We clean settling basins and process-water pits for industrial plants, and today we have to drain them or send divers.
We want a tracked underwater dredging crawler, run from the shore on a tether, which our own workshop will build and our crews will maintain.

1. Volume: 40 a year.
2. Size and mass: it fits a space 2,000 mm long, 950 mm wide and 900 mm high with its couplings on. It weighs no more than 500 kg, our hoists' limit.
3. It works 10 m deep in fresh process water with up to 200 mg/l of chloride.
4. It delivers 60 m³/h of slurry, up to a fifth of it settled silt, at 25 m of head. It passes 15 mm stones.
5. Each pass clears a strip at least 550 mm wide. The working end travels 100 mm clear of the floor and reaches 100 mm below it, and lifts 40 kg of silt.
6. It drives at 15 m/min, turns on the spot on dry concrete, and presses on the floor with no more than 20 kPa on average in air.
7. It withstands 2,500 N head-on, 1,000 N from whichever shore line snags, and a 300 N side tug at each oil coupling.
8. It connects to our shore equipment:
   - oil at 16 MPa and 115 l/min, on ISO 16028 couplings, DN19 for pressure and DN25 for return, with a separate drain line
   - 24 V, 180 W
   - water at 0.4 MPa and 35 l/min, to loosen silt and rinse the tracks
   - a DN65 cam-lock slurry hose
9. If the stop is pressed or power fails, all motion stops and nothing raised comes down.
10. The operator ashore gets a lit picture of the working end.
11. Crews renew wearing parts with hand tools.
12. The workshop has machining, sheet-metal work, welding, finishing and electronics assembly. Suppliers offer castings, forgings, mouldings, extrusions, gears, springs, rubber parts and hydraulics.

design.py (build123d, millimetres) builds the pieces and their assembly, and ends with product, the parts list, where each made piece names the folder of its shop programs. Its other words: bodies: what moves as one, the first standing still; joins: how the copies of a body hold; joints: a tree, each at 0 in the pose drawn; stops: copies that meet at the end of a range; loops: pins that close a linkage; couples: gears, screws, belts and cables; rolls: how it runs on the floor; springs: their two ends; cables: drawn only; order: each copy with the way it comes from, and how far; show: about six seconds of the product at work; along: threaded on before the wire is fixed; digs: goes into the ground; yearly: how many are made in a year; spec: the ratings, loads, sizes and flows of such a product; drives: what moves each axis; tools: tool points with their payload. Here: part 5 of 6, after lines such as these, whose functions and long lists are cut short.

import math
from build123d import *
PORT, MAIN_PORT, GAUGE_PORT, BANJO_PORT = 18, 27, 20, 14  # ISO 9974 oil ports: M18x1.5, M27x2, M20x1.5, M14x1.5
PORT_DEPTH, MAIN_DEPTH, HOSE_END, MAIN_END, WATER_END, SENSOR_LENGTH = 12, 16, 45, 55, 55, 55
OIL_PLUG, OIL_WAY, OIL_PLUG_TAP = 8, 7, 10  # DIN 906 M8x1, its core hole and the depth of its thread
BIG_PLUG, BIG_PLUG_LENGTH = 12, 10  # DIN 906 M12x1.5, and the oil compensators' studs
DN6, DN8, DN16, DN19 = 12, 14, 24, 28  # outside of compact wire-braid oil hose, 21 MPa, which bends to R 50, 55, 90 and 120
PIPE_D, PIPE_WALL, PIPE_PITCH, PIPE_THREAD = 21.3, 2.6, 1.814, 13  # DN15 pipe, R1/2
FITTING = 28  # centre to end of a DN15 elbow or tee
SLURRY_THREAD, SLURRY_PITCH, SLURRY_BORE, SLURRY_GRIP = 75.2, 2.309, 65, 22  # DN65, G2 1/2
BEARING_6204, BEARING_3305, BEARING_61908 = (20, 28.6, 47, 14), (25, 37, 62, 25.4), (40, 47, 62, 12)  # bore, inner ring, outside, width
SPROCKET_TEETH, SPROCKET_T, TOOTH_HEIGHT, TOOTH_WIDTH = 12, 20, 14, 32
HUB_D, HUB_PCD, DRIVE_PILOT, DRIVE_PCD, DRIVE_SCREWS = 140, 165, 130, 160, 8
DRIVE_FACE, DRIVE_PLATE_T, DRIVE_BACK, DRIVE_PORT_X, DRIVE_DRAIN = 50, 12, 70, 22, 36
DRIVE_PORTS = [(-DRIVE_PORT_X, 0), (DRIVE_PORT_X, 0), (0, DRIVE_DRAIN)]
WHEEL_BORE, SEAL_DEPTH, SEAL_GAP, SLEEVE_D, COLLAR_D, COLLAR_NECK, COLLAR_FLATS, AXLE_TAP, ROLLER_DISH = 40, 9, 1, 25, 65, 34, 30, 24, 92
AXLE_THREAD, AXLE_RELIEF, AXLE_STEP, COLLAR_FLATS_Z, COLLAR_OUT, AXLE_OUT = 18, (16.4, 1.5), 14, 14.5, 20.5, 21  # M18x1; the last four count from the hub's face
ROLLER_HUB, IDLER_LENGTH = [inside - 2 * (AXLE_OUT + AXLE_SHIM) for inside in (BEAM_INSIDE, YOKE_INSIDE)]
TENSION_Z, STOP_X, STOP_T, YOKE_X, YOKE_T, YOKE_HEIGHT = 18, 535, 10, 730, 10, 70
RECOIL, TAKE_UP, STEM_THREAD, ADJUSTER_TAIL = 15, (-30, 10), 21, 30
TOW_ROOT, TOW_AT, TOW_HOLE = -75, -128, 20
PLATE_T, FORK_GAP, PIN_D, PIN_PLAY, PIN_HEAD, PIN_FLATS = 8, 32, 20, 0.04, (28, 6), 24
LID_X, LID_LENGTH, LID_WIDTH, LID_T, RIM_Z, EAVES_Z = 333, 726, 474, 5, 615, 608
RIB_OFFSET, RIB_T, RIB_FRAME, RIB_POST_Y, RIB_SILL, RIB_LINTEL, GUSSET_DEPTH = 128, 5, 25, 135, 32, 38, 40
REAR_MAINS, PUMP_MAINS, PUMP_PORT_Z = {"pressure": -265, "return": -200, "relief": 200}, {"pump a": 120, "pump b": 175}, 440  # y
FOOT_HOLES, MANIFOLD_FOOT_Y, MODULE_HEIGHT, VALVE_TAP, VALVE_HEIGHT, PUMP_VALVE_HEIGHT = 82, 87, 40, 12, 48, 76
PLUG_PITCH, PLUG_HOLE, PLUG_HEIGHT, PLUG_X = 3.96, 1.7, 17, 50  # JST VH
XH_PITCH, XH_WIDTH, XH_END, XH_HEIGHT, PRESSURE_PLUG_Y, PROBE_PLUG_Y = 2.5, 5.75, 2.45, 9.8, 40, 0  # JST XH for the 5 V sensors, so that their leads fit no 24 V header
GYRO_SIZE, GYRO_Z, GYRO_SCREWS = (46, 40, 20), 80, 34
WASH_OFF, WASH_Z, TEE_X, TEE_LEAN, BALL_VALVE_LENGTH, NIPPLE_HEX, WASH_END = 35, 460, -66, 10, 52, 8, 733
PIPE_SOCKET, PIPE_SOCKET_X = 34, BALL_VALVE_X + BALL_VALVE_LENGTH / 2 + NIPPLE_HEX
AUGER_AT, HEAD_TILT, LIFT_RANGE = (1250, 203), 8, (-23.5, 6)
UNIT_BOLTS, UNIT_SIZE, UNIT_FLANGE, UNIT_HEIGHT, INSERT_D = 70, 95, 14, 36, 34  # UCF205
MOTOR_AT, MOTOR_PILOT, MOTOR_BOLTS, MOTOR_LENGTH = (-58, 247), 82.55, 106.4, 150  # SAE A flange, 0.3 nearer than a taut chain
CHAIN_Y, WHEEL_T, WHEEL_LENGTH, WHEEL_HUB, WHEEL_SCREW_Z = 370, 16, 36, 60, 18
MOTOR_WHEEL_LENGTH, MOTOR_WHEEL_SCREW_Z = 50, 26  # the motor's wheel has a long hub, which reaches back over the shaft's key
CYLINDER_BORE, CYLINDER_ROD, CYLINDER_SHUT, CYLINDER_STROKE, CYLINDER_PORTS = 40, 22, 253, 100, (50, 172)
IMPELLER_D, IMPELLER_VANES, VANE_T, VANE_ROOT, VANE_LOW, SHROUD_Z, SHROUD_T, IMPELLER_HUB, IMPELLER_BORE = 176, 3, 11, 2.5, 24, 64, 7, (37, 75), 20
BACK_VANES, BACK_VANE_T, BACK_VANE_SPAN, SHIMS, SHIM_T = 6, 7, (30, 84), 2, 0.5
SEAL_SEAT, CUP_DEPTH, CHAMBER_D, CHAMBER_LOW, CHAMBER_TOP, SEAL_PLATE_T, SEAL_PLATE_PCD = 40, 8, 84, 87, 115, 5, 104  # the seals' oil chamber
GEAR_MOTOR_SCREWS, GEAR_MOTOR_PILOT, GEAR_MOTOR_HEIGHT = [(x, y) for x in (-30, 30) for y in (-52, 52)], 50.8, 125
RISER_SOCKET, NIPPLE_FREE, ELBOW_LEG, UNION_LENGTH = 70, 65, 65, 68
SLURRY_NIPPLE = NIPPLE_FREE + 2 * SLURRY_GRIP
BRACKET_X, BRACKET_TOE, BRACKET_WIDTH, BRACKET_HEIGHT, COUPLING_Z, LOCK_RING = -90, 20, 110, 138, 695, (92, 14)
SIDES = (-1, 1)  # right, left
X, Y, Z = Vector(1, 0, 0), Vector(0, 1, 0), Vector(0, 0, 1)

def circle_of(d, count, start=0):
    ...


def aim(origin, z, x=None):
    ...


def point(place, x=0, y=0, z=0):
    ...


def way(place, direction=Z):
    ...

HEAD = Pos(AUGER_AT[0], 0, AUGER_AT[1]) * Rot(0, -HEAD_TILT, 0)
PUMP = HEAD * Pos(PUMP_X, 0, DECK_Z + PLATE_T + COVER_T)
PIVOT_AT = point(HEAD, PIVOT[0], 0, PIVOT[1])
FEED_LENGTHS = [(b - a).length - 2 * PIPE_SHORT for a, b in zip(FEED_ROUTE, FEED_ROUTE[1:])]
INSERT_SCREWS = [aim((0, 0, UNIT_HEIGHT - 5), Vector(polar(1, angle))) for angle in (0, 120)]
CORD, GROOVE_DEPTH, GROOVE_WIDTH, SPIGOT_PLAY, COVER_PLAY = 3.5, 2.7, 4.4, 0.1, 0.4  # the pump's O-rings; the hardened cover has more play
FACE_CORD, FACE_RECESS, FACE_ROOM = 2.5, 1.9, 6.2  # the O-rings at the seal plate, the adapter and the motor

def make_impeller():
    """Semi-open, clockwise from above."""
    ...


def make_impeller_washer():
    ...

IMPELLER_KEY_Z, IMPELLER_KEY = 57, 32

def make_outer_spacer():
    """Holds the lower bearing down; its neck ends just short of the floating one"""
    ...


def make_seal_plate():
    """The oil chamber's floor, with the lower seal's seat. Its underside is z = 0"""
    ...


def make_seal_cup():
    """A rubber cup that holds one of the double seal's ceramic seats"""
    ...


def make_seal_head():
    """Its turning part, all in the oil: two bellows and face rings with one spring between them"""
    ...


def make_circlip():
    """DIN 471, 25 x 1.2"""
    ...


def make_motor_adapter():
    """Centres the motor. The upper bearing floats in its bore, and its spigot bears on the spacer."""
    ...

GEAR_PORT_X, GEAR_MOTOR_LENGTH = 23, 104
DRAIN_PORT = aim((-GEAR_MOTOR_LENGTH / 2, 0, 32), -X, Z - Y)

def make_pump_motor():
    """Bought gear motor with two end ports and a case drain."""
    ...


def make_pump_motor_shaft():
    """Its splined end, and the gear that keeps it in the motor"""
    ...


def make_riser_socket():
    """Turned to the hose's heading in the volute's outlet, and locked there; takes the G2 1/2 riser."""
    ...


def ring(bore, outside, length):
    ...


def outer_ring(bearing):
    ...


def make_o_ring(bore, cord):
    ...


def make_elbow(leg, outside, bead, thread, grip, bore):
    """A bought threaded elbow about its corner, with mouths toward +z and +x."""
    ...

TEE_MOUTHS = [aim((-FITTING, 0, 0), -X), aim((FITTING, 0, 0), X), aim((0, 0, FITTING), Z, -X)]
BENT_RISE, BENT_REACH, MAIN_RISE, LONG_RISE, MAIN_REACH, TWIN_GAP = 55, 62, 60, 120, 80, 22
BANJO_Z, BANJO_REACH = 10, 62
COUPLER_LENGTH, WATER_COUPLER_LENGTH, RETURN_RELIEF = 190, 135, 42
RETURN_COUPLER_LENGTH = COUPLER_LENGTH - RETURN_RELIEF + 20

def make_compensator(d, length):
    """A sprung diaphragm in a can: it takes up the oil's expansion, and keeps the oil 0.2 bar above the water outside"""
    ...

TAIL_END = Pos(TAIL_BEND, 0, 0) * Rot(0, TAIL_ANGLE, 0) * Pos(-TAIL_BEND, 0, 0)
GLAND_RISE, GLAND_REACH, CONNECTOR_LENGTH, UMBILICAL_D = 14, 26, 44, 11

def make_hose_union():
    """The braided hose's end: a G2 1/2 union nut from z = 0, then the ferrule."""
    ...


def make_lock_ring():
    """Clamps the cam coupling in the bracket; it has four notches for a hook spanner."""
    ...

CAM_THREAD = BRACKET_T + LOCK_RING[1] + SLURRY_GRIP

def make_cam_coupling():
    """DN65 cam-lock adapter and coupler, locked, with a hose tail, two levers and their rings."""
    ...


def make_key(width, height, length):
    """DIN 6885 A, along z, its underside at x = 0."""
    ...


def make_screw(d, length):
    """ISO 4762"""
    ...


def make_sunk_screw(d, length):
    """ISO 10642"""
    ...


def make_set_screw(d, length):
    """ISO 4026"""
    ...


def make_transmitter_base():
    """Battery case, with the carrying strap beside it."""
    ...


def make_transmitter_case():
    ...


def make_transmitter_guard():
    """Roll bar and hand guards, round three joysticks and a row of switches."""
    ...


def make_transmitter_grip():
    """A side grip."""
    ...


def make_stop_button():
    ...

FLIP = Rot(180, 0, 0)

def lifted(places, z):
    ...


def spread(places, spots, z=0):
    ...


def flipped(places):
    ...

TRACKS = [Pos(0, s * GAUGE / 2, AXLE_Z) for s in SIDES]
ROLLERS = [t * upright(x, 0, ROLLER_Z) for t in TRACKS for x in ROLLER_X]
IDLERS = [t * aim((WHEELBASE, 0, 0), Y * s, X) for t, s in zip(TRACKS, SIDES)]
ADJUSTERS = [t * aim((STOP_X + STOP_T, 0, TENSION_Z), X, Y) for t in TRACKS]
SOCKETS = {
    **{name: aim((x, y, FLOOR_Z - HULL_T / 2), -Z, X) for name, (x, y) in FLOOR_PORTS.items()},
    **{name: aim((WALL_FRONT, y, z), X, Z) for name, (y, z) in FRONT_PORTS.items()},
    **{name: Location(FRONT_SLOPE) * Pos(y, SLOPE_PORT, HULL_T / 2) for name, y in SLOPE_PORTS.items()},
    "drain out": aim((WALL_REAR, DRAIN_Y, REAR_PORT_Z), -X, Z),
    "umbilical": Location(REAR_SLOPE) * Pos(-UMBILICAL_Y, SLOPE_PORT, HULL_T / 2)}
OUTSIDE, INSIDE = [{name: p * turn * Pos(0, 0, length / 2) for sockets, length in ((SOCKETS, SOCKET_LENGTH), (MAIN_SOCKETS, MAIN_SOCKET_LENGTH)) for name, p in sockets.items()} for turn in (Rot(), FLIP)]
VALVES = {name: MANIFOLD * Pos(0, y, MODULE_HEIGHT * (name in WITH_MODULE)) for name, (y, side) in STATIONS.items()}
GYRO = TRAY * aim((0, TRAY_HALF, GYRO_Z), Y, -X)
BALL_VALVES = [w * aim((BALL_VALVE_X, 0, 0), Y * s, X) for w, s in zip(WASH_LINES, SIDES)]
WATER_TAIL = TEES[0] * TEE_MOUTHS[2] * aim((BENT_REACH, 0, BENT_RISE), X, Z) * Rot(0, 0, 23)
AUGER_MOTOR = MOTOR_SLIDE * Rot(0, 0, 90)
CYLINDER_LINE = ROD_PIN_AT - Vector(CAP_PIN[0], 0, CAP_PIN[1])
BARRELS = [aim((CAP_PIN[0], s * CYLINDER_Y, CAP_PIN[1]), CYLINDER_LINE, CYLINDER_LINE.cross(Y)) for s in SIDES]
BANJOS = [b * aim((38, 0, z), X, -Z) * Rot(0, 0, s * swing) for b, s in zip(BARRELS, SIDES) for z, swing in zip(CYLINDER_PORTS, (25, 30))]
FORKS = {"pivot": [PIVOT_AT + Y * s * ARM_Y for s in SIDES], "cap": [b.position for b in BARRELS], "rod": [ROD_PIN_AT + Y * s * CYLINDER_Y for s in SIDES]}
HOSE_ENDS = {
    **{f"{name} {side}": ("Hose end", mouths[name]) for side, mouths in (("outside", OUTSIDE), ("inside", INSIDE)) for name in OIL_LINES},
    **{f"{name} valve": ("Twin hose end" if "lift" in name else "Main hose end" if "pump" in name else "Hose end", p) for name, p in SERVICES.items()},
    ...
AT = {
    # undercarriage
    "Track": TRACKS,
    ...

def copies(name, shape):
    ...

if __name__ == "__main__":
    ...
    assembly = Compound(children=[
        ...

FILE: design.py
        *copies("Top bearing outer", outer_ring(BEARING_61908)),  # Top bearing outer
        *copies("Outer spacer", make_outer_spacer()),  # Outer spacer
        *copies("Circlip", make_circlip()),  # Circlip
        *copies("Seal cup", make_seal_cup()),  # Seal cup
        *copies("Seal seat", ring(BEARING_3305[0] + 1, 33, 6)),  # Seal seat
        *copies("Seal head", make_seal_head()),  # Seal head
        *copies("Seal plate", make_seal_plate()),  # Seal plate
        *copies("Chamber seal", make_o_ring(CHAMBER_D, FACE_CORD)),  # Chamber seal
        *copies("Seal plate screw", make_sunk_screw(5, 16)),  # Seal plate screw
        *copies("Oil plug", make_set_screw(OIL_PLUG, 8)),  # Oil plug
        *copies("Pump compensator", make_compensator(32, 44)),  # Pump compensator
        *copies("Impeller key", make_key(6, 6, IMPELLER_KEY)),  # Impeller key
        *copies("Impeller shim", ring(IMPELLER_BORE + 0.1, 28, SHIM_T)),  # Impeller shim
        *copies("Impeller", make_impeller()),  # Impeller
        *copies("Impeller washer", make_impeller_washer()),  # Impeller washer
        *copies("Impeller screw", make_screw(8, 20)),  # Impeller screw
        *copies("Adapter seal", make_o_ring(72, FACE_CORD)),  # Adapter seal
        *copies("Motor adapter", make_motor_adapter()),  # Motor adapter
        *copies("Motor seal", make_o_ring(50, FACE_CORD)),  # Motor seal
        *copies("Adapter screw", make_screw(8, 25)),  # Adapter screw
        *copies("Pump motor", make_pump_motor()),  # Pump motor
        *copies("Pump motor shaft", make_pump_motor_shaft()),  # Pump motor shaft
        *copies("Pump motor screw", make_screw(8, 25)),  # Pump motor screw
        *copies("Riser socket", make_riser_socket()),  # Riser socket
        *copies("Riser seal", make_o_ring(66, CORD)),  # Riser seal
        *copies("Riser screw", make_set_screw(8, 12)),  # Riser screw
        *copies("Slurry nipple", ring(SLURRY_BORE, SLURRY_THREAD, SLURRY_NIPPLE)),  # Slurry nipple
        *copies("Slurry elbow", make_elbow(ELBOW_LEG, 86, 92, SLURRY_THREAD, SLURRY_GRIP, SLURRY_BORE + 3)),  # Slurry elbow
        *copies("Hose union", make_hose_union()),  # Hose union
        *copies("Lock ring", make_lock_ring()),  # Lock ring
        *copies("Cam coupling", make_cam_coupling()),  # Cam coupling
        *copies("Transmitter base", make_transmitter_base()),  # Transmitter base
        *copies("Transmitter case", make_transmitter_case()),  # Transmitter case
        *copies("Transmitter guard", make_transmitter_guard()),  # Transmitter guard
        *copies("Transmitter grip", make_transmitter_grip()),  # Transmitter grip
        *copies("Stop button", make_stop_button()),  # Stop button
    ])


# ================================================================ pieces
def made(folder, material="stainless steel 304", finish="stainless steel", **more):
    return {"folder": folder, "material": material, "finish": finish, **more}


def bought(name, finish, grams, material=None, **more):
    return {"bought": name, "finish": finish, "grams": grams, "material": material or ("stainless steel" if finish == STEEL else "steel"), **more}


def standard(name):
    return {"bought": name, "finish": STEEL, "material": "stainless steel"}


def male(d, pitch, z0, z1):
    return {"male": True, "d": d, "pitch": pitch, "from": [0, 0, z0], "to": [0, 0, z1]}


def tapped(d, pitch, mouths, depth):
    return [{"male": False, "d": d, "pitch": pitch, "from": point(m), "to": point(m, z=-depth)} for m in mouths]


def ports(mouths):
    return tapped(PORT, 1.5, mouths, PORT_DEPTH + 3)


def axle_threads(hub):
    return [male(AXLE_THREAD, 1, s * (hub / 2 + AXLE_OUT), s * (hub / 2 + AXLE_STEP)) for s in SIDES] + tapped(10, 1.5, lifted([Pos(), FLIP], hub / 2 + AXLE_OUT), AXLE_TAP)


def pipe_mouths(mouths):
    return tapped(PIPE_D, PIPE_PITCH, mouths, PIPE_THREAD + 1)


STEEL = "stainless steel"
PORT_STUD, MAIN_STUD, PIPE_STUD = [male(PORT, 1.5, 0, -PORT_DEPTH)], [male(MAIN_PORT, 2, 0, -MAIN_DEPTH)], [male(PIPE_D, PIPE_PITCH, 0, -PIPE_THREAD)]
HUB_DRIVE = "hydraulic travel motor 12 ml with planetary hub 1:25, counterbalance valve, parking brake vented to the case drain, and face seal, 16 MPa"
ADJUSTER = "grease cylinder track adjuster, 40 mm stroke, with check valve"
CYLINDER = "hydraulic cylinder 40/22 x 100, double acting, spherical bearings in both eyes, 16 MPa"
ORBITAL_MOTOR = "hydraulic orbital motor 160 ml, SAE A flange, 25 mm shaft, 16 MPa, shaft seal for 7 MPa"
FLIGHTING = "cone-rolled screw flighting 196 x 76 x 4, pitch 128, stainless 304, "
GEAR_MOTOR = "hydraulic gear motor 32 ml, 2,500 rpm, 21 MPa, splined shaft 13 teeth 16/32"
FLANGE_BEARING = "flange bearing UCF205 stainless, triple-lip seals, with locking screws"
FIXED_BEARING, FLOATING_BEARING = "double-row angular contact ball bearing 3305-2RS, 25 x 62 x 25.4", "ball bearing 61908-2RS, 40 x 62 x 12"
FACE_SEAL = "double mechanical seal 25 mm for an oil bath, silicon carbide faces, rubber bellows and cups"
PROPORTIONAL = "proportional valve with pressure compensator, A and B open to T at rest, 25 MPa"
COMPENSATOR, BIG_PLUG_STUD = "subsea oil compensator with sprung NBR diaphragm and filtered water side, 0.2 bar, taper stud M12x1.5", [male(BIG_PLUG, 1.5, 0, -BIG_PLUG_LENGTH)]
WASH_VALVE = "ball valve Rp1/2 with lever"
RADIO = "radio remote control transmitter with three joysticks and stop button"
NIPPLE = bought("grease nipple DIN 71412 C M6, 90 degrees", STEEL, 8, threads=[male(6, 1, 0, -6)])
PLUG = bought("hexagon socket pipe plug DIN 906 M8x1", STEEL, 2, threads=[male(OIL_PLUG, 1, 0, -8)])
PIECES = {
    "Track": bought("rubber track 180 x 72 x 37 with steel cords and cores", "dark grey rubber", 21000, material="rubber"),

    "Drive case": bought(HUB_DRIVE, "red paint", 9000, threads=[*tapped(10, 1.5, spread([Pos()], circle_of(DRIVE_PCD, DRIVE_SCREWS), 16), 16), *ports(flipped(spread([Pos()], DRIVE_PORTS, -DRIVE_BACK)))]),
    "Drive hub": bought(HUB_DRIVE, "red paint", 7000, threads=tapped(10, 1.5, spread([Pos()], circle_of(HUB_PCD, DRIVE_SCREWS), DRIVE_FACE - SPROCKET_T / 2), 16.5)),
    "Sprocket": made("sprocket", "wear steel 450 HB", "black paint"),
    "Drive screw": standard("ISO4762 M10x25"),
    "Sprocket screw": standard("ISO4762 M10x35"),
    "Right beam half": made("right_beam_half"),
    "Left beam half": made("left_beam_half"),
    "Beam end": made("beam_end"),
    "Drive plate": made("drive_plate"),
    "Stop plate": made("stop_plate"),
    "Rail": made("rail"),
    "Roller": made("roller", "alloy steel 42CrMo4", "black paint"),
    "Roller axle": made("roller_axle", threads=axle_threads(ROLLER_HUB)),
    "Idler": made("idler", "ductile iron", "black paint"),
    "Idler axle": made("idler_axle", "stainless steel 420", "stainless steel", threads=axle_threads(IDLER_LENGTH)),
    "Wheel bearing inner": standard("BEARING 6204"),
    "Wheel bearing outer": standard("BEARING 6204"),
    "Face ring": bought("half of a metal face seal 38 x 51 x 20 with its NBR ring, 0.3 MPa", "dark grey steel", 55, material="cast iron"),
    "Seal sleeve": made("seal_sleeve"),
    "Seal collar": made("seal_collar", threads=tapped(AXLE_THREAD, 1, [Pos(0, 0, COLLAR_OUT)], COLLAR_OUT - AXLE_STEP - 0.5)),
    "Axle seal": {"bought": "ORING 20x2"},
    "Wheel plug": PLUG,
    "Axle shim": bought("shim ring DIN 988 10 x 16 x 1.5, stainless", STEEL, 1.5),
    "Roller washer": standard("ISO7089 M10"),
    "Roller screw": standard("ISO4762 M10x25"),
    "Idler screw": standard("ISO10642 M10x30"),
    "Right yoke arm": made("right_yoke_arm", "structural steel S355", "black paint"),
    "Left yoke arm": made("left_yoke_arm", "structural steel S355", "black paint"),
    "Yoke back": made("yoke_back", "structural steel S355", "black paint"),
    "Adjuster rod": bought(ADJUSTER, "chrome", 600, threads=[male(20, 2.5, -2, -24), *tapped(6, 1, [FLIP * Pos(0, 0, ADJUSTER_TAIL)], 8)]),
    "Adjuster barrel": bought(ADJUSTER, "black paint", 1400, threads=[male(16, 2, YOKE_X + YOKE_T - STOP_X - STOP_T, YOKE_X + YOKE_T - STOP_X - STOP_T + STEM_THREAD)]),
    "Recoil spring": made("recoil_spring", "spring steel", "black paint"),
    "Stem nut": standard("ISO7040 M16"),
    "Tail nut": standard("ISO4035 M20"),
    "Adjuster nipple": NIPPLE,
    "Cross tube": made("cross_tube"),
    "Doubler": made("doubler"),
    "Saddle": made("saddle"),
    "Saddle web": made("saddle_web"),
    "Pivot ear": made("pivot_ear"),
    "Cheek": made("cheek"),
    "Hood lug": made("hood_lug"),
    "Pivot pin": made("pivot_pin", "stainless steel 420", "stainless steel"),
    "Pin nut": standard("ISO7040 M16"),
    "Grease nipple": NIPPLE,
    "Tub": made("tub"),
    "Front wall": made("front_wall"),
    "Rear wall": made("rear_wall"),
    "Socket pad": made("socket_pad"),
    "Rib": made("rib"),
    "Gusset": made("gusset"),
    "Side rim": made("side_rim"),
    "End rim": made("end_rim"),
    "Runner": made("runner"),
    "Stringer": made("stringer"),
    "Tow eye": made("tow_eye"),
    "Hull dowel": standard("ISO2338 10x20"),
    "Hull screw": standard("ISO4762 M10x20"),
    "Foot bar": made("foot_bar"),
    "Port socket": made("port_socket"),
    "Main socket": made("main_socket"),
    "Lid gasket": bought("O-ring 680 x 5, NBR 70", "black rubber", 53, material="rubber NBR"),
    "Lid": made("lid"),
    "Lid bolt": standard("ISO4017 M8x16"),
    "Bracket bolt": standard("ISO4017 M8x25"),
    "Lifting bolt": standard("ISO4017 M8x25"),
    "Lifting eye": made("lifting_eye"),
    "Hose bracket": made("hose_bracket"),
    "Manifold": made("manifold", "aluminium 6061-T6", "aluminium"),
    "Manifold screw": standard("ISO4762 M8x90"),
    "Valve": bought(f"NG6 4/3 {PROPORTIONAL}, 6 l/min, two coils 24 V 30 W", "dark blue paint", 1900),
    "Auger valve": bought(f"NG6 4/3 {PROPORTIONAL}, 12 l/min, two coils 24 V 30 W", "dark blue paint", 1900),
    "Pump valve": bought(f"NG10 4/2 {PROPORTIONAL}, 85 l/min, one coil 24 V 36 W", "dark blue paint", 4300),
    "Pilot check": bought("NG6 sandwich double pilot check valve for hydraulic oil, 31.5 MPa", "blackened steel", 900),
    "Cross relief": bought("NG6 sandwich cross-port relief valve for hydraulic oil, set to 10 MPa", "blackened steel", 1200),
    "Valve screw": standard("ISO4762 M5x50"),
    "Stack screw": standard("ISO4762 M5x90"),
    "Pump valve screw": standard("ISO4762 M6x40"),
    "Pressure sensor": bought("pressure transducer 25 MPa, 5 V, 0.5 to 4.5 V out", STEEL, 110, threads=[male(GAUGE_PORT, 1.5, 0, -PORT_DEPTH)]),
    "Hose end": bought("swivel hose end with adapter M18x1.5 and seal, 25 MPa", STEEL, 80, threads=PORT_STUD),
    "Bent hose end": bought("swivel hose end with adapter M18x1.5 and seal, 90 degrees, 25 MPa", STEEL, 110, threads=PORT_STUD),
    "Twin hose end": bought("swivel Y hose end M18x1.5 with seal, 25 MPa", STEEL, 140, threads=PORT_STUD),
    "Main hose end": bought("swivel hose end with adapter M27x2 and seal, 21 MPa", STEEL, 220, threads=MAIN_STUD),
    "Main bent end": bought("swivel hose end with adapter M27x2 and seal, 90 degrees, 21 MPa", STEEL, 300, threads=MAIN_STUD),
    "Long bent end": bought("swivel hose end with adapter M27x2 and seal, 90 degrees, long drop, 21 MPa", STEEL, 350, threads=MAIN_STUD),
    "Quick coupler": bought("ISO 16028 flat-face quick coupling DN19, male half on M27x2, 25 MPa", STEEL, 900, threads=MAIN_STUD),
    "Return relief": bought("in-line oil relief valve M27x2 with swivel adapter, set to 4 MPa, 120 l/min", STEEL, 520, threads=[*MAIN_STUD, *tapped(MAIN_PORT, 2, [Pos(0, 0, RETURN_RELIEF)], MAIN_DEPTH + 4)]),
    "Return coupler": bought("ISO 16028 flat-face quick coupling DN25, female half on M27x2, 20 MPa", STEEL, 1250, threads=MAIN_STUD),
    "Relief valve": bought("subsea housing relief valve M27x2 with seal, opens outward at 0.2 bar, bore 20", STEEL, 190, threads=MAIN_STUD),
    "Tray": made("tray", "aluminium 5052-H32", "aluminium"),
    "Tray screw": standard("ISO4762 M8x12"),
    "Leak probe": bought("miniature reed float switch for oil and water, 5 V", "black plastic", 20, material="PA6"),
    "Gyro": bought("gyro attitude and heading sensor, RS-485, 24 V 1 W", "black paint", 70, material="aluminium", threads=tapped(4, 0.7, flipped(spread([Pos()], [(s * GYRO_SCREWS / 2, 0) for s in SIDES])), 8)),
    "Gyro screw": standard("ISO4762 M4x8"),
    "Standoff": standard("STANDOFF M3x10"),
    "Valve board": made("valve_board", "FR4", "green plastic"),
    "Board screw": standard("ISO4762 M3x8"),
    "Valve plug": bought("JST VH header and plug, 3 ways, 10 A", "white plastic", 3, material="PA6"),
    "Supply plug": bought("JST VH header and plug, 8 ways, 10 A", "white plastic", 8, material="PA6"),
    "Sensor plug": bought("JST VH header and plug, 4 ways, 10 A", "white plastic", 4, material="PA6"),
    "Small plug": bought("JST VH header and plug, 2 ways, 10 A", "white plastic", 2, material="PA6"),
    "Pressure plug": bought("JST XH header and plug, 3 ways, 3 A", "white plastic", 0.6, material="PA6"),
    "Probe plug": bought("JST XH header and plug, 2 ways, 3 A", "white plastic", 0.4, material="PA6"),
    "Umbilical connector": bought("wet-mate bulkhead connector M18x1.5, 8 ways, 10 A, with its plug and locking sleeve", STEEL, 110, threads=[male(PORT, 1.5, 0, -9)]),
    "Elbow gland": bought("elbow cable gland M18x1.5 IP68 with strain relief", STEEL, 50, threads=[male(PORT, 1.5, 0, -9)]),
    "Stirrup": made("stirrup"),
    "Lamp housing": made("lamp_housing"),
    "Lamp screw": standard("ISO4762 M5x8"),
    "LED module": bought("LED lamp module 24 V 10 W with driver and lens", "aluminium", 25, material="aluminium"),
    "Camera module": bought("wide-angle camera module with LED light, 24 V 10 W, video on a twisted pair", "black paint", 45, material="aluminium"),
    "LED screw": standard("ISO4762 M3x8"),
    "Cable bush": bought("screw-in cable bush M18x1.5", "black plastic", 4, material="PA6", threads=[male(PORT, 1.5, 0, -9)]),
    "Glass seal": {"bought": "ORING 55x2.5"},
    "Lamp glass": bought("toughened sight glass 66 x 6", "clear", 51, material="glass"),
    "Lamp bezel": made("lamp_bezel"),
    "Bezel screw": standard("ISO4762 M4x8"),
    "Pipe pad": made("pipe_pad"),
    "Rear pipe": made("rear_pipe"),
    "Side pipe": made("side_pipe"),
    "Close nipple": bought("close nipple R1/2", STEEL, 40, threads=[male(PIPE_D, PIPE_PITCH, 0, 14), male(PIPE_D, PIPE_PITCH, FEED_LENGTHS[2], FEED_LENGTHS[2] - 14)]),
    "Front pipe": made("front_pipe"),
    "Pipe elbow": bought("threaded elbow Rp1/2", STEEL, 85, threads=pipe_mouths([Pos(0, 0, FITTING), aim((FITTING, 0, 0), X)])),
    "Water hose end": bought("swivel hose end with adapter R1/2", STEEL, 90, threads=PIPE_STUD),
    "Water bent end": bought("swivel hose end R1/2, 90 degrees", "brass", 150, material="brass", threads=PIPE_STUD),
    "Water coupler": bought("quick coupling 1/2 in on a tail of water hose", STEEL, 300),
    "Tee": bought("threaded tee Rp1/2", "brass", 120, material="brass", threads=pipe_mouths(TEE_MOUTHS)),
    "Hex nipple": bought("hexagon nipple R1/2", "brass", 55, material="brass", threads=[*PIPE_STUD, male(PIPE_D, PIPE_PITCH, NIPPLE_HEX, NIPPLE_HEX + PIPE_THREAD)]),
    "Pipe socket": bought("threaded socket Rp1/2", STEEL, 55, threads=pipe_mouths([FLIP, Pos(0, 0, PIPE_SOCKET)])),
    "Ball valve": bought(WASH_VALVE, "brass", 140, material="brass", threads=pipe_mouths([aim((s * BALL_VALVE_LENGTH / 2, 0, 0), X * s) for s in SIDES])),
    "Valve lever": bought(WASH_VALVE, "blue plastic", 45, material="brass"),
    "Wash pipe": made("wash_pipe"),
    "Nozzle": made("nozzle"),
    "Pipe plug": made("pipe_plug"),
    "Clamp base": made("clamp_base"),
    "Clamp cap": made("clamp_cap"),
    "Clamp screw": standard("ISO4762 M6x25"),
    "Hood": made("hood"),
    "Screen": made("screen"),
    "Screen bar": made("screen_bar"),
    "Screen screw": standard("ISO10642 M6x12"),
    "Blade": made("blade", "wear steel 450 HB", "dark grey paint"),
    "Blade screw": standard("ISO10642 M8x25"),
    "Blade nut": standard("ISO7040 M8"),
    "End plate": made("end_plate"),
    "Motor plate": made("motor_plate"),
    "Arm": made("arm"),
    "Pivot boss": made("pivot_boss"),
    "Pivot bush": made("pivot_bush", "phosphor bronze", "bronze"),
    "Deck": made("deck"),
    "Throat side": made("throat_side"),
    "Throat floor": made("throat_floor"),
    "Spray block": made("spray_block"),
    "Spray bar": made("spray_bar"),
    "Spray bolt": standard("ISO4017 M6x16"),
    "Auger tube": made("auger_tube"),
    "Left-hand flight": bought(FLIGHTING + "left hand", STEEL, 1600),
    "Right-hand flight": bought(FLIGHTING + "right hand", STEEL, 1600),
    "Auger hub": made("auger_hub"),
    "Idle stub": made("idle_stub", "stainless steel 420", "stainless steel"),
    "Drive stub": made("drive_stub", "stainless steel 420", "stainless steel"),
    "Shear pin": bought("ISO 8752 spring pin 8 x 50, stainless", STEEL, 12),
    "Bearing unit": bought(FLANGE_BEARING, STEEL, 650),
    "Bearing insert": bought(FLANGE_BEARING, "dark grey steel", 120, threads=tapped(6, 1, lifted(INSERT_SCREWS, INSERT_D / 2), 4.5)),
    "Insert screw": standard("ISO4026 M6x6"),
    "Unit bolt": standard("ISO4017 M10x35"),
    "Unit nut": standard("ISO7040 M10"),
    "Drive unit bolt": standard("ISO4017 M10x25"),
    "Stub seal": bought("rotary shaft seal 25 x 47 x 8 with two sprung lips back to back, NBR", "black rubber", 20, material="rubber NBR"),
    "Auger motor": bought(ORBITAL_MOTOR, "grey paint", 6000, threads=ports(flipped(spread([Pos()], [(0, -18), (0, 18)], -MOTOR_LENGTH)))),
    "Auger motor shaft": bought(ORBITAL_MOTOR, "steel", 400),
    "Motor screw": standard("ISO4762 M12x25"),
    "Pilot seal": {"bought": "ORING 82x2.5"},
    "Motor slide": made("motor_slide"),
    "Slide seal": {"bought": "ORING 60x3"},
    "Slide washer": standard("ISO7089 M10"),
    "Slide bolt": standard("ISO4017 M10x16"),
    "Stub key": bought("parallel key DIN 6885 A 8 x 7 x 36, C45", "steel", 15),
    "Chain wheel": bought("chain wheel 16B-1, 12 teeth, bore 25 with two keyways", "blackened steel", 1150, threads=tapped(6, 1, [aim((WHEEL_HUB / 2, 0, WHEEL_SCREW_Z), X)], 14)),
    "Motor chain wheel": bought("chain wheel 16B-1, 12 teeth, 50 through the hub, bore 25 with two keyways", "blackened steel", 1400,
                                threads=tapped(6, 1, [aim((WHEEL_HUB / 2, 0, MOTOR_WHEEL_SCREW_Z), X)], 14)),
    "Wheel set screw": standard("ISO4026 M6x12"),
    "Chain": bought("roller chain 16B-1, 32 links", "blackened steel", 2200),
    "Case gasket": made("case_gasket", "rubber NBR", "black rubber"),
    "Case flange": made("case_flange"),
    "Case wall": made("case_wall"),
    "Case lid": made("case_lid"),
    "Case screw": standard("ISO4762 M6x16"),
    "Case boss": made("case_boss"),
    "Case plug": bought("hexagon socket pipe plug DIN 906 M12x1.5", STEEL, 7, threads=BIG_PLUG_STUD),
    "Case compensator": bought(f"{COMPENSATOR}, 120 ml, for use inside a housing", STEEL, 260, threads=BIG_PLUG_STUD),
    "Cylinder barrel": bought(CYLINDER, "black paint", 1900, threads=tapped(BANJO_PORT, 1.5, [aim((38, 0, z), X) for z in CYLINDER_PORTS], PORT_DEPTH + 2)),
    "Cylinder rod": bought(CYLINDER, "chrome", 950),
    "Banjo": bought("banjo hose end with hollow bolt M14x1.5, 25 MPa", "brass", 130, threads=[male(BANJO_PORT, 1.5, 0, -PORT_DEPTH)]),
    "Volute": made("volute", "cast iron", "#d01820 paint"),
    "Suction cover": made("suction_cover", "alloy steel 42CrMo4", "#d01820 paint"),
    "Cover seal": {"bought": "ORING 176x3.5"},
    "Cover screw": standard("ISO10642 M8x25"),
    "Deck screw": standard("ISO4762 M10x20"),
    "Deck washer": standard("ISO7089 M10"),
    "Bearing housing": made("bearing_housing", "cast iron", "#d01820 paint"),
    "Housing seal": {"bought": "ORING 114x3.5"},
    "Housing screw": standard("ISO4762 M8x25"),
    "Eye bolt": bought("eye bolt DIN 580 M8", STEEL, 50, threads=[male(8, 1.25, 0, -11)]),
    "Pump shaft": made("pump_shaft", "stainless steel 420", "stainless steel"),
    "Pump bearing inner": bought(FIXED_BEARING, "steel", 120),
    "Pump bearing outer": bought(FIXED_BEARING, "steel", 230),
    "Top bearing inner": bought(FLOATING_BEARING, "steel", 45),
    "Top bearing outer": bought(FLOATING_BEARING, "steel", 75),
    "Outer spacer": made("outer_spacer"),
    "Circlip": bought("circlip DIN 471 25 x 1.2", "blackened steel", 2, material="spring steel"),
    "Seal cup": bought(FACE_SEAL, "black rubber", 5, material="rubber NBR"),
    "Seal seat": bought(FACE_SEAL, "dark grey", 6, material="ceramic"),
    "Seal head": bought(FACE_SEAL, STEEL, 70),
    "Seal plate": made("seal_plate"),
    "Chamber seal": {"bought": "ORING 84x2.5"},
    "Seal plate screw": standard("ISO10642 M5x16"),
    "Oil plug": PLUG,
    "Pump compensator": bought(f"{COMPENSATOR}, 15 ml", STEEL, 70, threads=BIG_PLUG_STUD),
    "Impeller key": bought("parallel key DIN 6885 A 6 x 6 x 32", STEEL, 9),
    "Impeller shim": bought("shim ring DIN 988 20 x 28 x 0.5, stainless", STEEL, 1),
    "Impeller": made("impeller", "alloy steel 42CrMo4", "dark grey paint"),
    "Impeller washer": made("impeller_washer"),
    "Impeller screw": standard("ISO4762 M8x20"),
    "Adapter seal": {"bought": "ORING 72x2.5"},
    "Motor adapter": made("motor_adapter"),
    "Motor seal": {"bought": "ORING 50x2.5"},
    "Adapter screw": standard("ISO4762 M8x25"),
    "Pump motor": bought(GEAR_MOTOR, "aluminium", 5200, threads=[*tapped(MAIN_PORT, 2, spread([Pos()], [(s * GEAR_PORT_X, 0) for s in SIDES], GEAR_MOTOR_HEIGHT), MAIN_DEPTH + 4), *ports([DRAIN_PORT])]),
    "Pump motor shaft": bought(GEAR_MOTOR, "steel", 540),
    "Pump motor screw": standard("ISO4762 M8x25"),
    "Riser socket": made("riser_socket"),
    "Riser seal": {"bought": "ORING 66x3.5"},
    "Riser screw": standard("ISO4026 M8x12"),
    "Slurry nipple": bought("barrel nipple G2 1/2 x 109", STEEL, 800, threads=[male(SLURRY_THREAD, SLURRY_PITCH, 0, SLURRY_GRIP + 2), male(SLURRY_THREAD, SLURRY_PITCH, SLURRY_NIPPLE, SLURRY_NIPPLE - SLURRY_GRIP - 2)]),
    "Slurry elbow": bought("threaded elbow G2 1/2", STEEL, 1300, threads=tapped(SLURRY_THREAD, SLURRY_PITCH, [Pos(0, 0, ELBOW_LEG), aim((ELBOW_LEG, 0, 0), X)], SLURRY_GRIP + 1)),
    "Hose union": bought("union end G2 1/2 of a DN65 helix rubber hose under stainless braid, 1 MPa", STEEL, 900, threads=tapped(SLURRY_THREAD, SLURRY_PITCH, [FLIP], SLURRY_GRIP + 1)),
    "Lock ring": bought("round lock nut G2 1/2", STEEL, 230, threads=tapped(SLURRY_THREAD, SLURRY_PITCH, [FLIP], LOCK_RING[1])),
    "Cam coupling": bought("cam-lock coupling DN65, adapter F and coupler C", STEEL, 2200, threads=[male(SLURRY_THREAD, SLURRY_PITCH, -2, -CAM_THREAD)]),
    "Transmitter base": bought(RADIO, "black plastic", 700, material="PA6"),
    "Transmitter case": bought(RADIO, "#42582c plastic", 600, material="PA6"),
    "Transmitter guard": bought(RADIO, "black plastic", 350, material="PA6"),
    "Transmitter grip": bought(RADIO, "#c8505a plastic", 40, material="PA6"),
    "Stop button": bought(RADIO, "red plastic", 20, material="PA6"),
}


def named(name, *numbers):
    """Copies of a piece by number; all of them if no number is given."""
    return [f"{name}-{k}" for k in numbers or range(1, len(AT[name]) + 1)]


def share(names, k, of=2):
    """The k-th of `of` equal shares of these pieces' copies: one side, as a rule."""
    return [c for name in names for c in named(name)[k * len(AT[name]) // of:(k + 1) * len(AT[name]) // of]]


def every(*names):
    return [c for name in names for c in named(name)]


def place_of(copy):
    name, number = copy.rsplit("-", 1)
    return AT[name][int(number) - 1]


def hose_ends(*lines):
    """The copies of the oil hoses' ends whose names hold one of these words."""
    kinds = [kind for kind, _ in HOSE_ENDS.values()]
    return [f"{kinds[k]}-{kinds[:k + 1].count(kinds[k])}" for k, name in enumerate(HOSE_ENDS) if any(word in name for word in lines)]


def of_wheel(name, wheel):
    """The pair of bearings, seals or sleeves of a wheel: rollers 0 to 5, idlers 6 and 7."""
    return named(name, 2 * wheel + 1, 2 * wheel + 2)


def standing_rings(wheel):
    """The halves of a wheel's face seals that sit in its collars."""
    return of_wheel("Face ring", wheel + len(ROLLERS + IDLERS))


def wheel_fixings(wheel):
    """What stands still on a wheel's axle."""
    return [c for name in ("Wheel bearing inner", "Seal sleeve", "Seal collar", "Axle seal", "Axle shim") for c in of_wheel(name, wheel)] + standing_rings(wheel)


# ================================================================ bodies and joints
HANDS = ("right", "left")
WHEELS = every("Roller", "Idler")
AXLES = every("Roller axle", "Idler axle")
PUMP_HOSE_ENDS, AUGER_HOSE_ENDS = hose_ends("pump a motor", "pump b motor", "pump drain motor"), hose_ends("auger a motor", "auger b motor")
HEAD_HOSE_ENDS = PUMP_HOSE_ENDS + AUGER_HOSE_ENDS
bodies = {
    "frame": every("Cross tube"),
    "head": every("Hood", "Screen", "Screen bar", "Screen screw", "Blade", "Blade screw", "Blade nut", "End plate", "Motor plate", "Arm", "Pivot boss", "Pivot bush", "Deck", "Throat side", "Throat floor", "Hood lug", "Spray block", "Spray bar", "Spray bolt",
                  "Bearing unit", "Unit bolt", "Unit nut", "Drive unit bolt", "Stub seal", "Auger motor", "Motor screw", "Pilot seal", "Motor slide", "Slide seal", "Slide washer", "Slide bolt",
                  "Chain", "Case gasket", "Case flange", "Case wall", "Case lid", "Case screw", "Case boss", "Case plug", "Case compensator",
                  "Volute", "Suction cover", "Cover seal", "Cover screw", "Deck screw", "Deck washer", "Bearing housing", "Housing seal", "Housing screw", "Eye bolt", "Pump bearing outer", "Top bearing outer",
                  "Outer spacer", "Seal cup", "Seal seat", "Seal plate", "Chamber seal", "Seal plate screw", "Oil plug", "Pump compensator",
                  "Adapter seal", "Motor adapter", "Motor seal", "Adapter screw", "Pump motor", "Pump motor screw", "Riser socket", "Riser seal", "Riser screw", "Slurry nipple", "Slurry elbow")
    + share(["Pivot pin", "Pin nut", "Grease nipple"], 2, 3) + HEAD_HOSE_ENDS + ["Hose union-1", "Pipe plug-3", "Pipe elbow-6", "Water hose end-5"],
    "auger": every("Auger tube", "Left-hand flight", "Right-hand flight", "Auger hub", "Idle stub", "Drive stub", "Shear pin", "Bearing insert", "Insert screw", "Stub key") + ["Chain wheel-1", "Wheel set screw-1"],
    "auger motor": ["Auger motor shaft-1", "Motor chain wheel-1", "Wheel set screw-2"],
    "impeller": every("Impeller", "Impeller key", "Impeller washer", "Impeller screw", "Pump shaft", "Pump bearing inner", "Top bearing inner", "Impeller shim", "Circlip", "Seal head", "Pump motor shaft")}
joints = [
    {"name": "lift", "type": "hinge", "on": "frame", "moves": "head", "at": PIVOT_AT, "axis": -Y, "range": LIFT_RANGE},
    {"name": "auger", "type": "hinge", "on": "head", "moves": "auger", "at": HEAD.position, "axis": Y},
    {"name": "auger motor", "type": "hinge", "on": "head", "moves": "auger motor", "at": AUGER_MOTOR.position, "axis": Y},
    {"name": "impeller", "type": "hinge", "on": "head", "moves": "impeller", "at": PUMP.position, "axis": way(PUMP, -Z)}]
couples = [{"follows": "auger motor", "drive": "auger", "between": ["Motor chain wheel-1", "Chain wheel-1"], "belt": "Chain-1"}]
stops, loops, springs = [], [], []
for k, (s, hand) in enumerate(zip(SIDES, HANDS)):
    n, idler = k + 1, len(ROLLERS) + k
    bodies[f"{hand} sprocket"] = share(["Drive hub", "Sprocket", "Sprocket screw"], k)
    bodies[f"{hand} adjuster"] = share(["Adjuster barrel", "Stem nut"], k)
    bodies[f"{hand} yoke"] = share(["Yoke back", "Right yoke arm", "Left yoke arm", "Idler axle", "Idler screw"], k) + wheel_fixings(idler)
    bodies[f"{hand} barrel"] = share(["Cylinder barrel", "Banjo"], k)
    bodies[f"{hand} rod"] = share(["Cylinder rod"], k)
    bodies[f"{hand} lever"] = share(["Valve lever"], k)
    joints += [
        {"name": f"{hand} track", "type": "hinge", "on": "frame", "moves": f"{hand} sprocket", "at": TRACKS[k].position, "axis": Y},
        {"name": f"{hand} take-up", "type": "slide", "on": "frame", "moves": f"{hand} adjuster", "at": ADJUSTERS[k].position, "axis": X, "range": TAKE_UP,
         "holds_by": [f"Adjuster rod-{n}", f"Adjuster barrel-{n}"]},
        {"name": f"{hand} recoil", "type": "slide", "on": f"{hand} adjuster", "moves": f"{hand} yoke", "at": AT["Yoke back"][k].position, "axis": X, "range": [-RECOIL, 0]},
        {"name": f"{hand} cylinder swing", "type": "hinge", "on": "frame", "moves": f"{hand} barrel", "at": BARRELS[k].position, "axis": -Y},
        {"name": f"{hand} cylinder", "type": "slide", "on": f"{hand} barrel", "moves": f"{hand} rod", "at": BARRELS[k].position, "axis": way(BARRELS[k]),
         "range": [CYLINDER_SHUT - CYLINDER_LINE.length, CYLINDER_SHUT + CYLINDER_STROKE - CYLINDER_LINE.length]},
        {"name": f"{hand} wash valve", "type": "hinge", "on": "frame", "moves": f"{hand} lever", "at": BALL_VALVES[k].position, "axis": Y, "range": [0, 90],
         "holds_by": [f"Ball valve-{n}", f"Valve lever-{n}"]}]
    loops.append({"between": [f"{hand} rod", "head"], "at": FORKS["rod"][k], "axis": Y})
    stops += [{"joint": f"{hand} recoil", "at": 0, "between": [f"Yoke back-{n}", f"Stem nut-{n}"]},
              {"joint": f"{hand} recoil", "at": -RECOIL, "between": [f"Yoke back-{n}", f"Adjuster barrel-{n}"]}]
    springs.append({"copy": f"Recoil spring-{n}", "from": [f"{hand} adjuster", AT["Recoil spring"][k].position], "to": [f"{hand} yoke", AT["Yoke back"][k].position]})
    for wheel, name, carrier in [(idler, f"{hand} idler", f"{hand} yoke")] + [(3 * k + r, f"{hand} roller {r + 1}", "frame") for r in range(3)]:
        bodies[name] = [WHEELS[wheel], f"Wheel plug-{wheel + 1}"] + of_wheel("Wheel bearing outer", wheel) + of_wheel("Face ring", wheel)
        joints.append({"name": name, "type": "hinge", "on": carrier, "moves": name, "at": place_of(WHEELS[wheel]).position, "axis": Y})
        # Rollers only roll on the track's inner face
        couples.append({"follows": name, "drive": f"{hand} track", "between": [WHEELS[wheel], f"Sprocket-{n}"], "belt": f"Track-{n}"})

# At 16 MPa: 12 ml x 25 in the tracks, 32 ml at the impeller; 160 ml at the auger, relieved at 10 MPa. The valves' compensators set the speeds.
drives = [
    *[{"joint": f"{hand} track", "by": [f"Drive case-{k + 1}", f"Drive hub-{k + 1}"], "rated": 600, "peak": 680, "speed": 105, "brake": True} for k, hand in enumerate(HANDS)],
    # Both cylinders pull, 14 kN each on an arm of 179 to 201 mm, and the pilot checks hold them
    {"joint": "lift", "by": ["Cylinder barrel-1", "Cylinder rod-1"], "rated": 4350, "peak": 5000, "speed": 12, "brake": True},
    {"joint": "auger", "by": ["Auger motor-1", "Auger motor shaft-1"], "rated": 200, "peak": 220, "speed": 432},
    {"joint": "impeller", "by": ["Pump motor-1", "Pump motor shaft-1"], "rated": 54, "peak": 71, "speed": 14400}]


# ================================================================ joins
# TIG on the stainless, with the hull's seams watertight; the open corners of hull and chain case are filled over both cut edges, and the rim's bevelled butts flush.
# MAG on the yoke, whose outer seams are dressed flush.
# Seal collars and screws without a lock nut go in with thread locker; pipe threads, plugs and the screws that enter the chain case with sealant.
def joined(kind, these, those):
    """Each of these to its share of those."""
    return [[c, those[k * len(those) // len(these)], kind] for k, c in enumerate(these)]


def welded(name, to):
    return joined("weld", named(name), named(to))


HALVES = ("Right beam half", "Left beam half")
SOCKET_WALLS = ["Tub-1" if "track" in name else "Rear wall-1" if name in ("drain out", "umbilical") else "Front wall-1" for name in SOCKETS]
joins = [
    *welded("Right beam half", "Left beam half"), *[join for name in ("Beam end", "Stop plate") for half in HALVES for join in welded(name, half)],
    *welded("Drive plate", "Beam end"), *joined("weld", named("Rail"), share(HALVES, 0) + share(HALVES, 1)),
    *[[tube, half, "weld"] for tube in named("Cross tube") for half in ("Left beam half-1", "Right beam half-2")], *welded("Cross tube", "Saddle"), *joined("weld", named("Pivot ear"), ["Cross tube-2"]),
    *welded("Doubler", "Cross tube"), *joined("weld", named("Doubler"), ["Left beam half-1", "Right beam half-2"] * 2), *welded("Saddle web", "Cross tube"), *welded("Saddle web", "Saddle"),
    *welded("Right yoke arm", "Yoke back"), *welded("Left yoke arm", "Yoke back"),
    *joined("weld", every("Front wall", "Rear wall", "Rib", "Gusset", "Side rim", "Runner", "Stringer", "Foot bar", "Clamp base"), ["Tub-1"]),
    *[["Tow eye-1", bar, "weld"] for bar in every("Runner") + ["Stringer-2"]], *joined("press", named("Hull dowel"), named("Runner")),
    *welded("Gusset", "Front wall"), *[[rib, rim, "weld"] for rib in named("Rib") for rim in named("Side rim")],
    *joined("weld", named("End rim"), ["Rear wall-1", "Front wall-1"]), *[[end, side, "weld"] for end in named("End rim") for side in named("Side rim")],
    *joined("weld", named("Port socket"), SOCKET_WALLS), *welded("Socket pad", "Rear wall"), *joined("weld", named("Main socket", 1, 2), ["Socket pad-1"]),
    *joined("weld", named("Main socket"), ["Rear wall-1"] * len(REAR_MAINS) + ["Front wall-1"] * len(PUMP_MAINS)), *welded("Cheek", "Front wall"), *welded("Stirrup", "Front wall"),
    *joined("weld", named("Pipe pad"), ["Tub-1"] * 3 + ["Rear wall-1"] + ["Front wall-1"] * 2),
    *joined("weld", named("Pipe pad"), ["Side pipe-1"] * 3 + ["Rear pipe-1"] + ["Front pipe-1"] * 2),
    *welded("Nozzle", "Wash pipe"), *joined("weld", named("Pipe plug"), every("Wash pipe", "Spray bar")), *joined("clamp", named("Clamp cap"), named("Wash pipe")),
    *joined("weld", every("End plate", "Motor plate", "Arm", "Deck", "Throat side", "Throat floor", "Screen bar", "Hood lug", "Spray block"), ["Hood-1"]), *welded("Screen bar", "Throat side"),
    *welded("Arm", "Deck"), *welded("Throat side", "Deck"), *welded("Throat side", "Throat floor"), *welded("Throat floor", "Deck"), *welded("Pivot boss", "Arm"),
    *joined("weld", every("Left-hand flight", "Right-hand flight", "Auger hub"), ["Auger tube-1"]),
    *welded("Case wall", "Case flange"), *welded("Case wall", "Case lid"), ["Case wall-1", "Case wall-2", "weld"], *welded("Case boss", "Case lid"), ["Stub seal-1", "Motor plate-1", "press"],
    *joined("press", named("Pivot bush"), named("Pivot boss")), *joined("press", named("Shear pin"), named("Auger hub")),
    *joined("press", named("Wheel bearing outer"), WHEELS), *joined("press", share(["Face ring"], 0), WHEELS), *joined("press", share(["Face ring"], 1), named("Seal collar")),
    *joined("press", every("Pump bearing inner", "Top bearing inner"), ["Pump shaft-1"]),
    ["Water coupler-1", "Water bent end-1", "crimp"], ["Seal cup-1", "Bearing housing-1", "press"], ["Seal cup-2", "Seal plate-1", "press"], ["Seal head-1", "Pump shaft-1", "press"],
    ["Circlip-1", "Pump shaft-1", "snap"], *joined("press", named("Standoff"), ["Tray-1"]),
    *joined("solder", every("Valve plug", "Supply plug", "Sensor plug", "Small plug", "Pressure plug", "Probe plug"), ["Valve board-1"]),  # only the header is soldered, and its plug latches in it
    ["Transmitter base-1", "Lid-1", "rests"]]  # the operator takes it off before a dive


# ================================================================ hoses and cables
def tip(body, place, z=HOSE_END, x=0, back=False):
    """Where a hose leaves a fitting: its body, point and heading."""
    return body, point(place, x, 0, z), way(place, -Z if back else Z)


def side_tip(body, place, reach, z):
    return body, point(place, reach, 0, z), way(place, X)


BENT_TIPS = {"Bent hose end": (BENT_REACH, BENT_RISE), "Main bent end": (MAIN_REACH, MAIN_RISE), "Long bent end": (MAIN_REACH, LONG_RISE)}


def oil(name, side=0):
    """Where an oil hose leaves its end; a twin end has two sides."""
    kind, place = HOSE_ENDS[name]
    body = "head" if hose_ends(name)[0] in HEAD_HOSE_ENDS else "frame"
    return side_tip(body, place, *BENT_TIPS[kind]) if kind in BENT_TIPS else tip(body, place, MAIN_END if "Main" in kind else HOSE_END, side * TWIN_GAP / 2)


def banjo(n):
    return side_tip(f"{HANDS[n > 2]} barrel", BANJOS[n - 1], BANJO_REACH, BANJO_Z)


def water(n):
    return tip("head" if f"Water hose end-{n}" in bodies["head"] else "frame", AT["Water hose end"][n - 1], WATER_END)


def gland(n):
    return side_tip("frame", AT["Elbow gland"][n - 1], GLAND_REACH, GLAND_RISE)


def lead(valve):
    return side_tip("frame", VALVES[valve] * Rot(0, 0, 180), 13, (PUMP_VALVE_HEIGHT if valve == "pump" else VALVE_HEIGHT) + 11)


def plug(copy, height=PLUG_HEIGHT):
    return tip("frame", place_of(copy), height)


def tether(x, y, z):
    """Where a line goes on toward the shore."""
    return "frame", Vector(x, y, z), Vector(4, 0, -1).normalized()


def run(d, start, end, *over, finish="black rubber"):
    """A hose or cable between two fittings, over points (x, y, z, heading) of the frame or (body, x, y, z, heading)."""
    between = [[p[0] if isinstance(p[0], str) else "frame", Vector(p[-4:-1]), Vector(p[-1]).normalized()] for p in over]
    return {"d": d, "finish": finish, "through": [list(start), *between, [end[0], end[1], -end[2]]]}


# Supplies, all from the shore station through the tether:
#   oil 16 MPa, 115 l/min: quick couplers -> manifold -> five valves -> hub drives, cylinders, auger motor, pump motor (DN16 hoses; its oil comes straight back into the return gallery)
#   the return's coupler differs from the pressure line's in size and gender, and a relief valve before it keeps the return gallery under 4 MPa
#   case drain, under 0.3 MPa, by a line of its own: pump motor and both hub drives. Their brakes lift only with the difference between A and B and vent to it, so the return's back pressure can't lift them
#   water 0.4 MPa, 31 l/min: right tee -> both wash valves and pipes, and feed pipe -> spray bar
#   24 V at the connector, 7.5 A, RS-485 and a video pair: J6 -> F1, a 10 A blade fuse in a holder; eight coils of 1.25 A and the pump's of 1.5 A (five at a time), pulsed by Q1 to Q10 through J1 to J5;
#     camera with its light (J8, video straight to J6) and lamp (J9), 0.4 A each: dead when Q12 is off, and each behind a self-resetting 0.75 A fuse of its own, F2 and F3
#   24 V from J6 -> F4, self-resetting, 0.5 A, so that the leak alarm outlives F1: U1, and the gyro (0.04 A and RS-485) on J12
#   5 V, 0.1 A from U1: controller, line receiver, pressure sensor on J7, float switch on J10
#   The stop buttons ashore and on the transmitter drop the 24 V and unload the oil, so that every valve centres. The float switch makes the shore station do the same.
# The tether's lines go on to the shore, and are cut short behind the crawler
cables = [
    # slurry: DN65 helix rubber hose in a stainless braid, which bends to R 160. Its bow to the right is the slack that the lowered head takes up
    run(82, tip("head", AT["Hose union"][0], UNION_LENGTH), tip("frame", AT["Hose union"][1], UNION_LENGTH),
        ("head", 736, -142, 674, (-39, -8, 1)), (600, -232, 687, (-22, -33, 6)), (416, -329, 730, (-39, 0, 7)), (220, -224, 739, (-23, 33, -5)), (115, -109, 706, (-33, 21, -8)), finish=STEEL),
    # water: spray bar, supply, tee to tee, tee to feed pipe
    run(16, water(4), water(5), (910, 340, 680, (7, 0, 7)), (1065, 340, 757, (10, 0, 0)), ("head", 1220, 340, 660, (5, 0, -9))),
    run(16, tip("frame", WATER_TAIL * TAIL_END, WATER_COUPLER_LENGTH), tether(-470, -350, 690), finish="grey rubber"),
    run(16, water(2), water(3), (-261, -345, 472, (-7, 6, 3)), (-292, -249, 525, (1, 9, 4)), (-250, -40, 470, (1, 9, -5)), (-247, 290, 460, (4, 9, 0))),
    run(16, side_tip("frame", AT["Water bent end"][1], BENT_REACH, BENT_RISE), water(1),
        (-211, 310, 545, (-3, -10, 1)), (-221, 64, 571, (-6, -8, 0)), (-288, -70, 545, (2, -9, -3))),
    # oil, drain and power from the shore
    run(DN19, tip("frame", AT["Quick coupler"][0], COUPLER_LENGTH), tether(-500, -265, 492)),
    run(DN19, tip("frame", AT["Return coupler"][0], RETURN_COUPLER_LENGTH), tether(-500, -200, 520)),
    run(18, oil("drain out outside"), tether(-500, -150, 480), (-344, -122, 473, (-11, -3, -1))),
    run(UMBILICAL_D, tip("frame", OUTSIDE["umbilical"], CONNECTOR_LENGTH), tether(-520, -170, 550),
        (-205, -170, 635, (-10, 0, 1)), (-320, -170, 596, (-8, 0, -6)), (-430, -170, 541, (-10, 0, -1))),

    # the tether's strain rope, knotted in the tow eye
    run(10, tip("frame", AT["Tow eye"][0] * Pos(TOW_AT, 0, 0), -PLATE_T), tether(-500, -120, 455), (-175, -6, 410, (-10, -2, 2)), finish="grey rubber"),
    # oil, outside the hull
    run(DN8, oil("right track a outside"), oil("right track a motor"), (-22, -28, 238, (0, 1, -12)), (-22, -49, 179, (0, -7, -7))),
    run(DN8, oil("right track b outside"), oil("right track b motor"), (22, -27, 247, (0, 2, -9)), (22, -47, 180, (0, -7, -7))),
    run(DN8, oil("left track a outside"), oil("left track a motor"), (-22, 28, 238, (0, -1, -12)), (-22, 49, 179, (0, 7, -7))),
    run(DN8, oil("left track b outside"), oil("left track b motor"), (22, 29, 246, (0, -2, -12)), (22, 49, 179, (0, 7, -7))),
    run(DN6, oil("track drain outside", -1), oil("right track drain motor"), (92, -36, 270, (-6, 2, -9)), (64, -31, 239, (-8, 0, -7)), (10, -60, 202, (-5, -8, -3))),
    run(DN6, oil("track drain outside", 1), oil("left track drain motor"), (85, -19, 263, (-6, 1, -7)), (14, 18, 208, (-5, 7, -3))),
    run(DN16, oil("pump b outside"), oil("pump b motor"), (973, 199, 479, (6, 3, 7)), (1011, 209, 572, (1, -1, 7)), ("head", 1007, 165, 666, (-2, -7, 7))),
    run(DN16, oil("pump a outside"), oil("pump a motor"), (966, 148, 473, (6, 5, 6)), (992, 189, 578, (-2, 1, 10)), ("head", 966, 159, 665, (-3, -7, 7))),
    # the cylinders' hoses are 153 and 370 long between their ferrules: the barrels take up their slack as they swing down with the head
    run(DN6, oil("right cap outside"), banjo(1), (876, -158, 530, (3, -10, 1))),
    run(DN6, oil("left cap outside"), banjo(3), (876, 158, 530, (3, 10, 1))),
    run(DN6, oil("right rod outside"), banjo(2), (891, -96, 644, (10, -1, -1)), (977, -151, 547, (3, -5, -9))),
    run(DN6, oil("left rod outside"), banjo(4), (883, 114, 645, (7, 6, -1)), (980, 181, 482, (5, 1, -5))),
    # the auger's hoses are 530 long and bow out to the left of the pump
    run(DN8, oil("auger a outside"), oil("auger a motor"), (905, -8, 660, (9, 4, 2)), ("head", 988, 118, 654, (1, 9, -5)), ("head", 998, 161, 564, (2, -2, -10))),
    run(DN8, oil("auger b outside"), oil("auger b motor"), (923, 48, 668, (8, 6, 1)), ("head", 974, 150, 626, (1, 6, -8)), ("head", 987, 155, 529, (3, -4, -9))),
    run(DN6, oil("pump drain outside"), oil("pump drain motor"), (918, -141, 455, (5, -3, 8)), ("head", 927, -148, 559, (-5, 3, 10)), ("head", 889, -95, 597, (-3, 8, 0))),
    # camera and lamp, outside the hull
    run(6, gland(1), gland(3)),
    run(6, gland(2), gland(4)),
    # oil, inside the hull
    run(DN19, oil("pressure inside"), oil("pressure gallery")),
    run(DN19, oil("return inside"), oil("return gallery")),
    run(DN16, oil("pump a valve"), oil("pump a inside"), (604, 78, 449, (8, 5, -1))),
    run(DN19, oil("pump b gallery"), oil("pump b inside"), (587, 206, 441, (10, -4, 0))),
    run(DN8, oil("right track a valve"), oil("right track a inside"), (101, -112, 468, (-8, 1, -1))),
    run(DN8, oil("right track b valve"), oil("right track b inside")),
    run(DN8, oil("left track a valve"), oil("left track a inside"), (101, 112, 468, (-8, -1, -1))),
    run(DN8, oil("left track b valve"), oil("left track b inside")),
    run(DN6, oil("lift b valve", -1), oil("right cap inside")),
    run(DN6, oil("lift b valve", 1), oil("left cap inside"), (597, 8, 438, (9, 5, 0))),
    run(DN6, oil("lift a valve", -1), oil("right rod inside"), (604, -79, 463, (12, -1, -1))),
    run(DN6, oil("lift a valve", 1), oil("left rod inside"), (532, -13, 471, (8, 5, -1)), (646, 58, 461, (9, 4, 1))),
    run(DN8, oil("auger a valve"), oil("auger a inside"), (559, 28, 481, (10, -4, -1)), (643, -4, 468, (9, -3, -1))),
    run(DN8, oil("auger b valve"), oil("auger b inside"), (545, 51, 435, (8, -1, -1)), (634, 37, 451, (11, -2, 4))),
    run(DN6, oil("pump drain inside"), oil("drain out inside", -1),
        (542, -155, 450, (-11, -2, 2)), (412, -181, 475, (-5, -1, 1)), (272, -210, 497, (-10, -2, 1)), (69, -198, 498, (-7, 6, -3))),
    run(DN6, oil("track drain inside"), oil("drain out inside", 1), (94, -41, 495, (-6, -4, 7)), (36, -73, 512, (-9, -4, -2))),
    # leads, inside the hull
    run(8, tip("frame", OUTSIDE["umbilical"] * FLIP, 9), plug("Supply plug-1"),
        (*INSIDE["umbilical"].position, way(INSIDE["umbilical"])), (2, -133, 552, (5, 5, 6)), (41, -62, 594, (4, 10, -4))),
    run(6, tip("frame", OUTSIDE["right lamp"] * FLIP, 9), plug("Sensor plug-1"),
        (685, -155, 532, (-12, -1, 0)), (496, -165, 531, (-10, 0, 0)), (335, -171, 532, (-10, 0, 0)), (248, -173, 535, (-9, 0, 1)), (157, -152, 575, (-7, 4, 6))),
    run(6, tip("frame", OUTSIDE["left lamp"] * FLIP, 9), plug("Small plug-1"),
        (680, 155, 532, (-12, 1, 0)), (567, 162, 532, (-12, 1, 0)), (336, 169, 532, (-12, 0, 0)), (231, 170, 538, (-10, 0, 2)), (167, 161, 569, (-7, -3, 6))),
    run(5, lead("right track"), plug("Valve plug-1"), (214, -110, 566, (-9, 1, 2)), (166, -90, 583, (-8, 5, -2))),
    run(5, lead("lift"), plug("Valve plug-2"), (269, -77, 585, (-9, -4, -3)), (218, -87, 568, (-10, 1, -2)), (165, -56, 584, (-6, 6, -1))),
    run(5, lead("pump"), plug("Valve plug-3"), (210, 0, 567, (-12, 0, 2)), (167, 0, 582, (-11, 0, -3))),
    run(5, lead("auger"), plug("Valve plug-4"), (267, 77, 585, (-10, 4, -4)), (221, 89, 568, (-12, -1, -4)), (172, 80, 588, (-5, -7, 4))),
    run(5, lead("left track"), plug("Valve plug-5"), (206, 101, 567, (-7, -1, 3)), (167, 89, 583, (-9, -4, -2))),
    run(5, tip("frame", AT["Pressure sensor"][0], SENSOR_LENGTH), plug("Pressure plug-1", XH_HEIGHT),
        (258, 203, 486, (-7, -5, 5)), (215, 174, 515, (-7, -5, 5)), (166, 136, 549, (-7, -6, 5)), (128, 104, 573, (-7, -6, 4))),
    run(5, tip("frame", GYRO * aim((0, 0, GYRO_SIZE[2] / 2), Y), GYRO_SIZE[1] / 2), plug("Sensor plug-2"), (97, 138, 536, (-2, -4, 10)), (69, 85, 589, (-6, -8, 0))),
    run(4, tip("frame", AT["Leak probe"][0] * Pos(0, 29, 0), 11), plug("Probe plug-1", XH_HEIGHT), (50, 153, 509, (-1, -4, 9)), (45, 89, 571, (0, -10, 5))),
]


# ================================================================ order of assembly
def put(these, come_from=None, travel=60, **more):
    """One step for each copy. Without a direction, it comes down its own z."""
    return [{"put": [c], "from": come_from or way(place_of(c)), "travel": travel, **more} for c in these]


def under(these, travel=60):
    """The same, up its own z."""
    return [{"put": [c], "from": way(place_of(c), -Z), "travel": travel} for c in these]


def across(these, travel=60):
    """The same, along its own x."""
    return [{"put": [c], "from": way(place_of(c), X), "travel": travel} for c in these]


def through_hatch(these):
    """Down the open hatch before or behind the ribs, across to its socket, and screwed in."""
    steps = []
    for copy in these:
        out = point(place_of(copy), z=18)
        shaft = Vector(LID_X + math.copysign(2 * RIB_OFFSET, out.X - LID_X), out.Y / 2, out.Z)
        steps.append({"put": [copy], "path": [out - place_of(copy).position, X * (shaft - out).X, Y * (shaft - out).Y + Z * 60, Z * 200]})
    return steps


def together(these, come_from, travel=60):
    return [{"put": these, "from": come_from, "travel": travel}]


def first(*these):
    return [{"put": list(these)}]


def group(name, steps, come_from, travel):
    return [{"group": name, "steps": steps}, {"put": ["@" + name], "from": come_from, "travel": travel}]


def wheel_steps(wheel):
    steps = first(WHEELS[wheel]) + put([AXLES[wheel]], travel=160)
    for inner, outer in zip(of_wheel("Wheel bearing inner", wheel), of_wheel("Wheel bearing outer", wheel)):
        steps += together([inner, outer], way(place_of(inner)))
    steps += put(of_wheel("Face ring", wheel) + of_wheel("Seal sleeve", wheel))
    for collar, seal, half in zip(of_wheel("Seal collar", wheel), of_wheel("Axle seal", wheel), standing_rings(wheel)):
        steps += group(collar.lower(), first(collar) + under([seal], 20) + put([half], travel=20), way(place_of(collar)), 30)
    return steps + put([f"Wheel plug-{wheel + 1}"], travel=20)  # after it is half filled with oil


def frame_steps(k):
    return (first(f"Right beam half-{k + 1}") + put([f"Left beam half-{k + 1}"], Y) + put(share(["Stop plate"], k), -Z, 200) + put(share(["Rail"], k), X, 300) + put(share(["Beam end", "Drive plate"], k), -X))


def tensioner_steps(k):
    n = k + 1
    return (first(f"Yoke back-{n}") + put(share(["Right yoke arm", "Left yoke arm"], k), X) + put([f"Recoil spring-{n}"], -X)
            + together([f"Adjuster rod-{n}", f"Adjuster barrel-{n}"], -X, 200) + put([f"Stem nut-{n}"])
            + group(f"idler {n}", wheel_steps(len(ROLLERS) + k), X, 200) + put(of_wheel("Axle shim", len(ROLLERS) + k), X) + put(share(["Idler screw"], k)))


def lamp_steps(k):
    return (first(f"Lamp housing-{k + 1}") + put([("Camera module-1", "LED module-1")[k]] + share(["LED screw", "Glass seal", "Lamp glass", "Lamp bezel", "Bezel screw"], k), travel=80) + put([f"Elbow gland-{k + 3}"]))
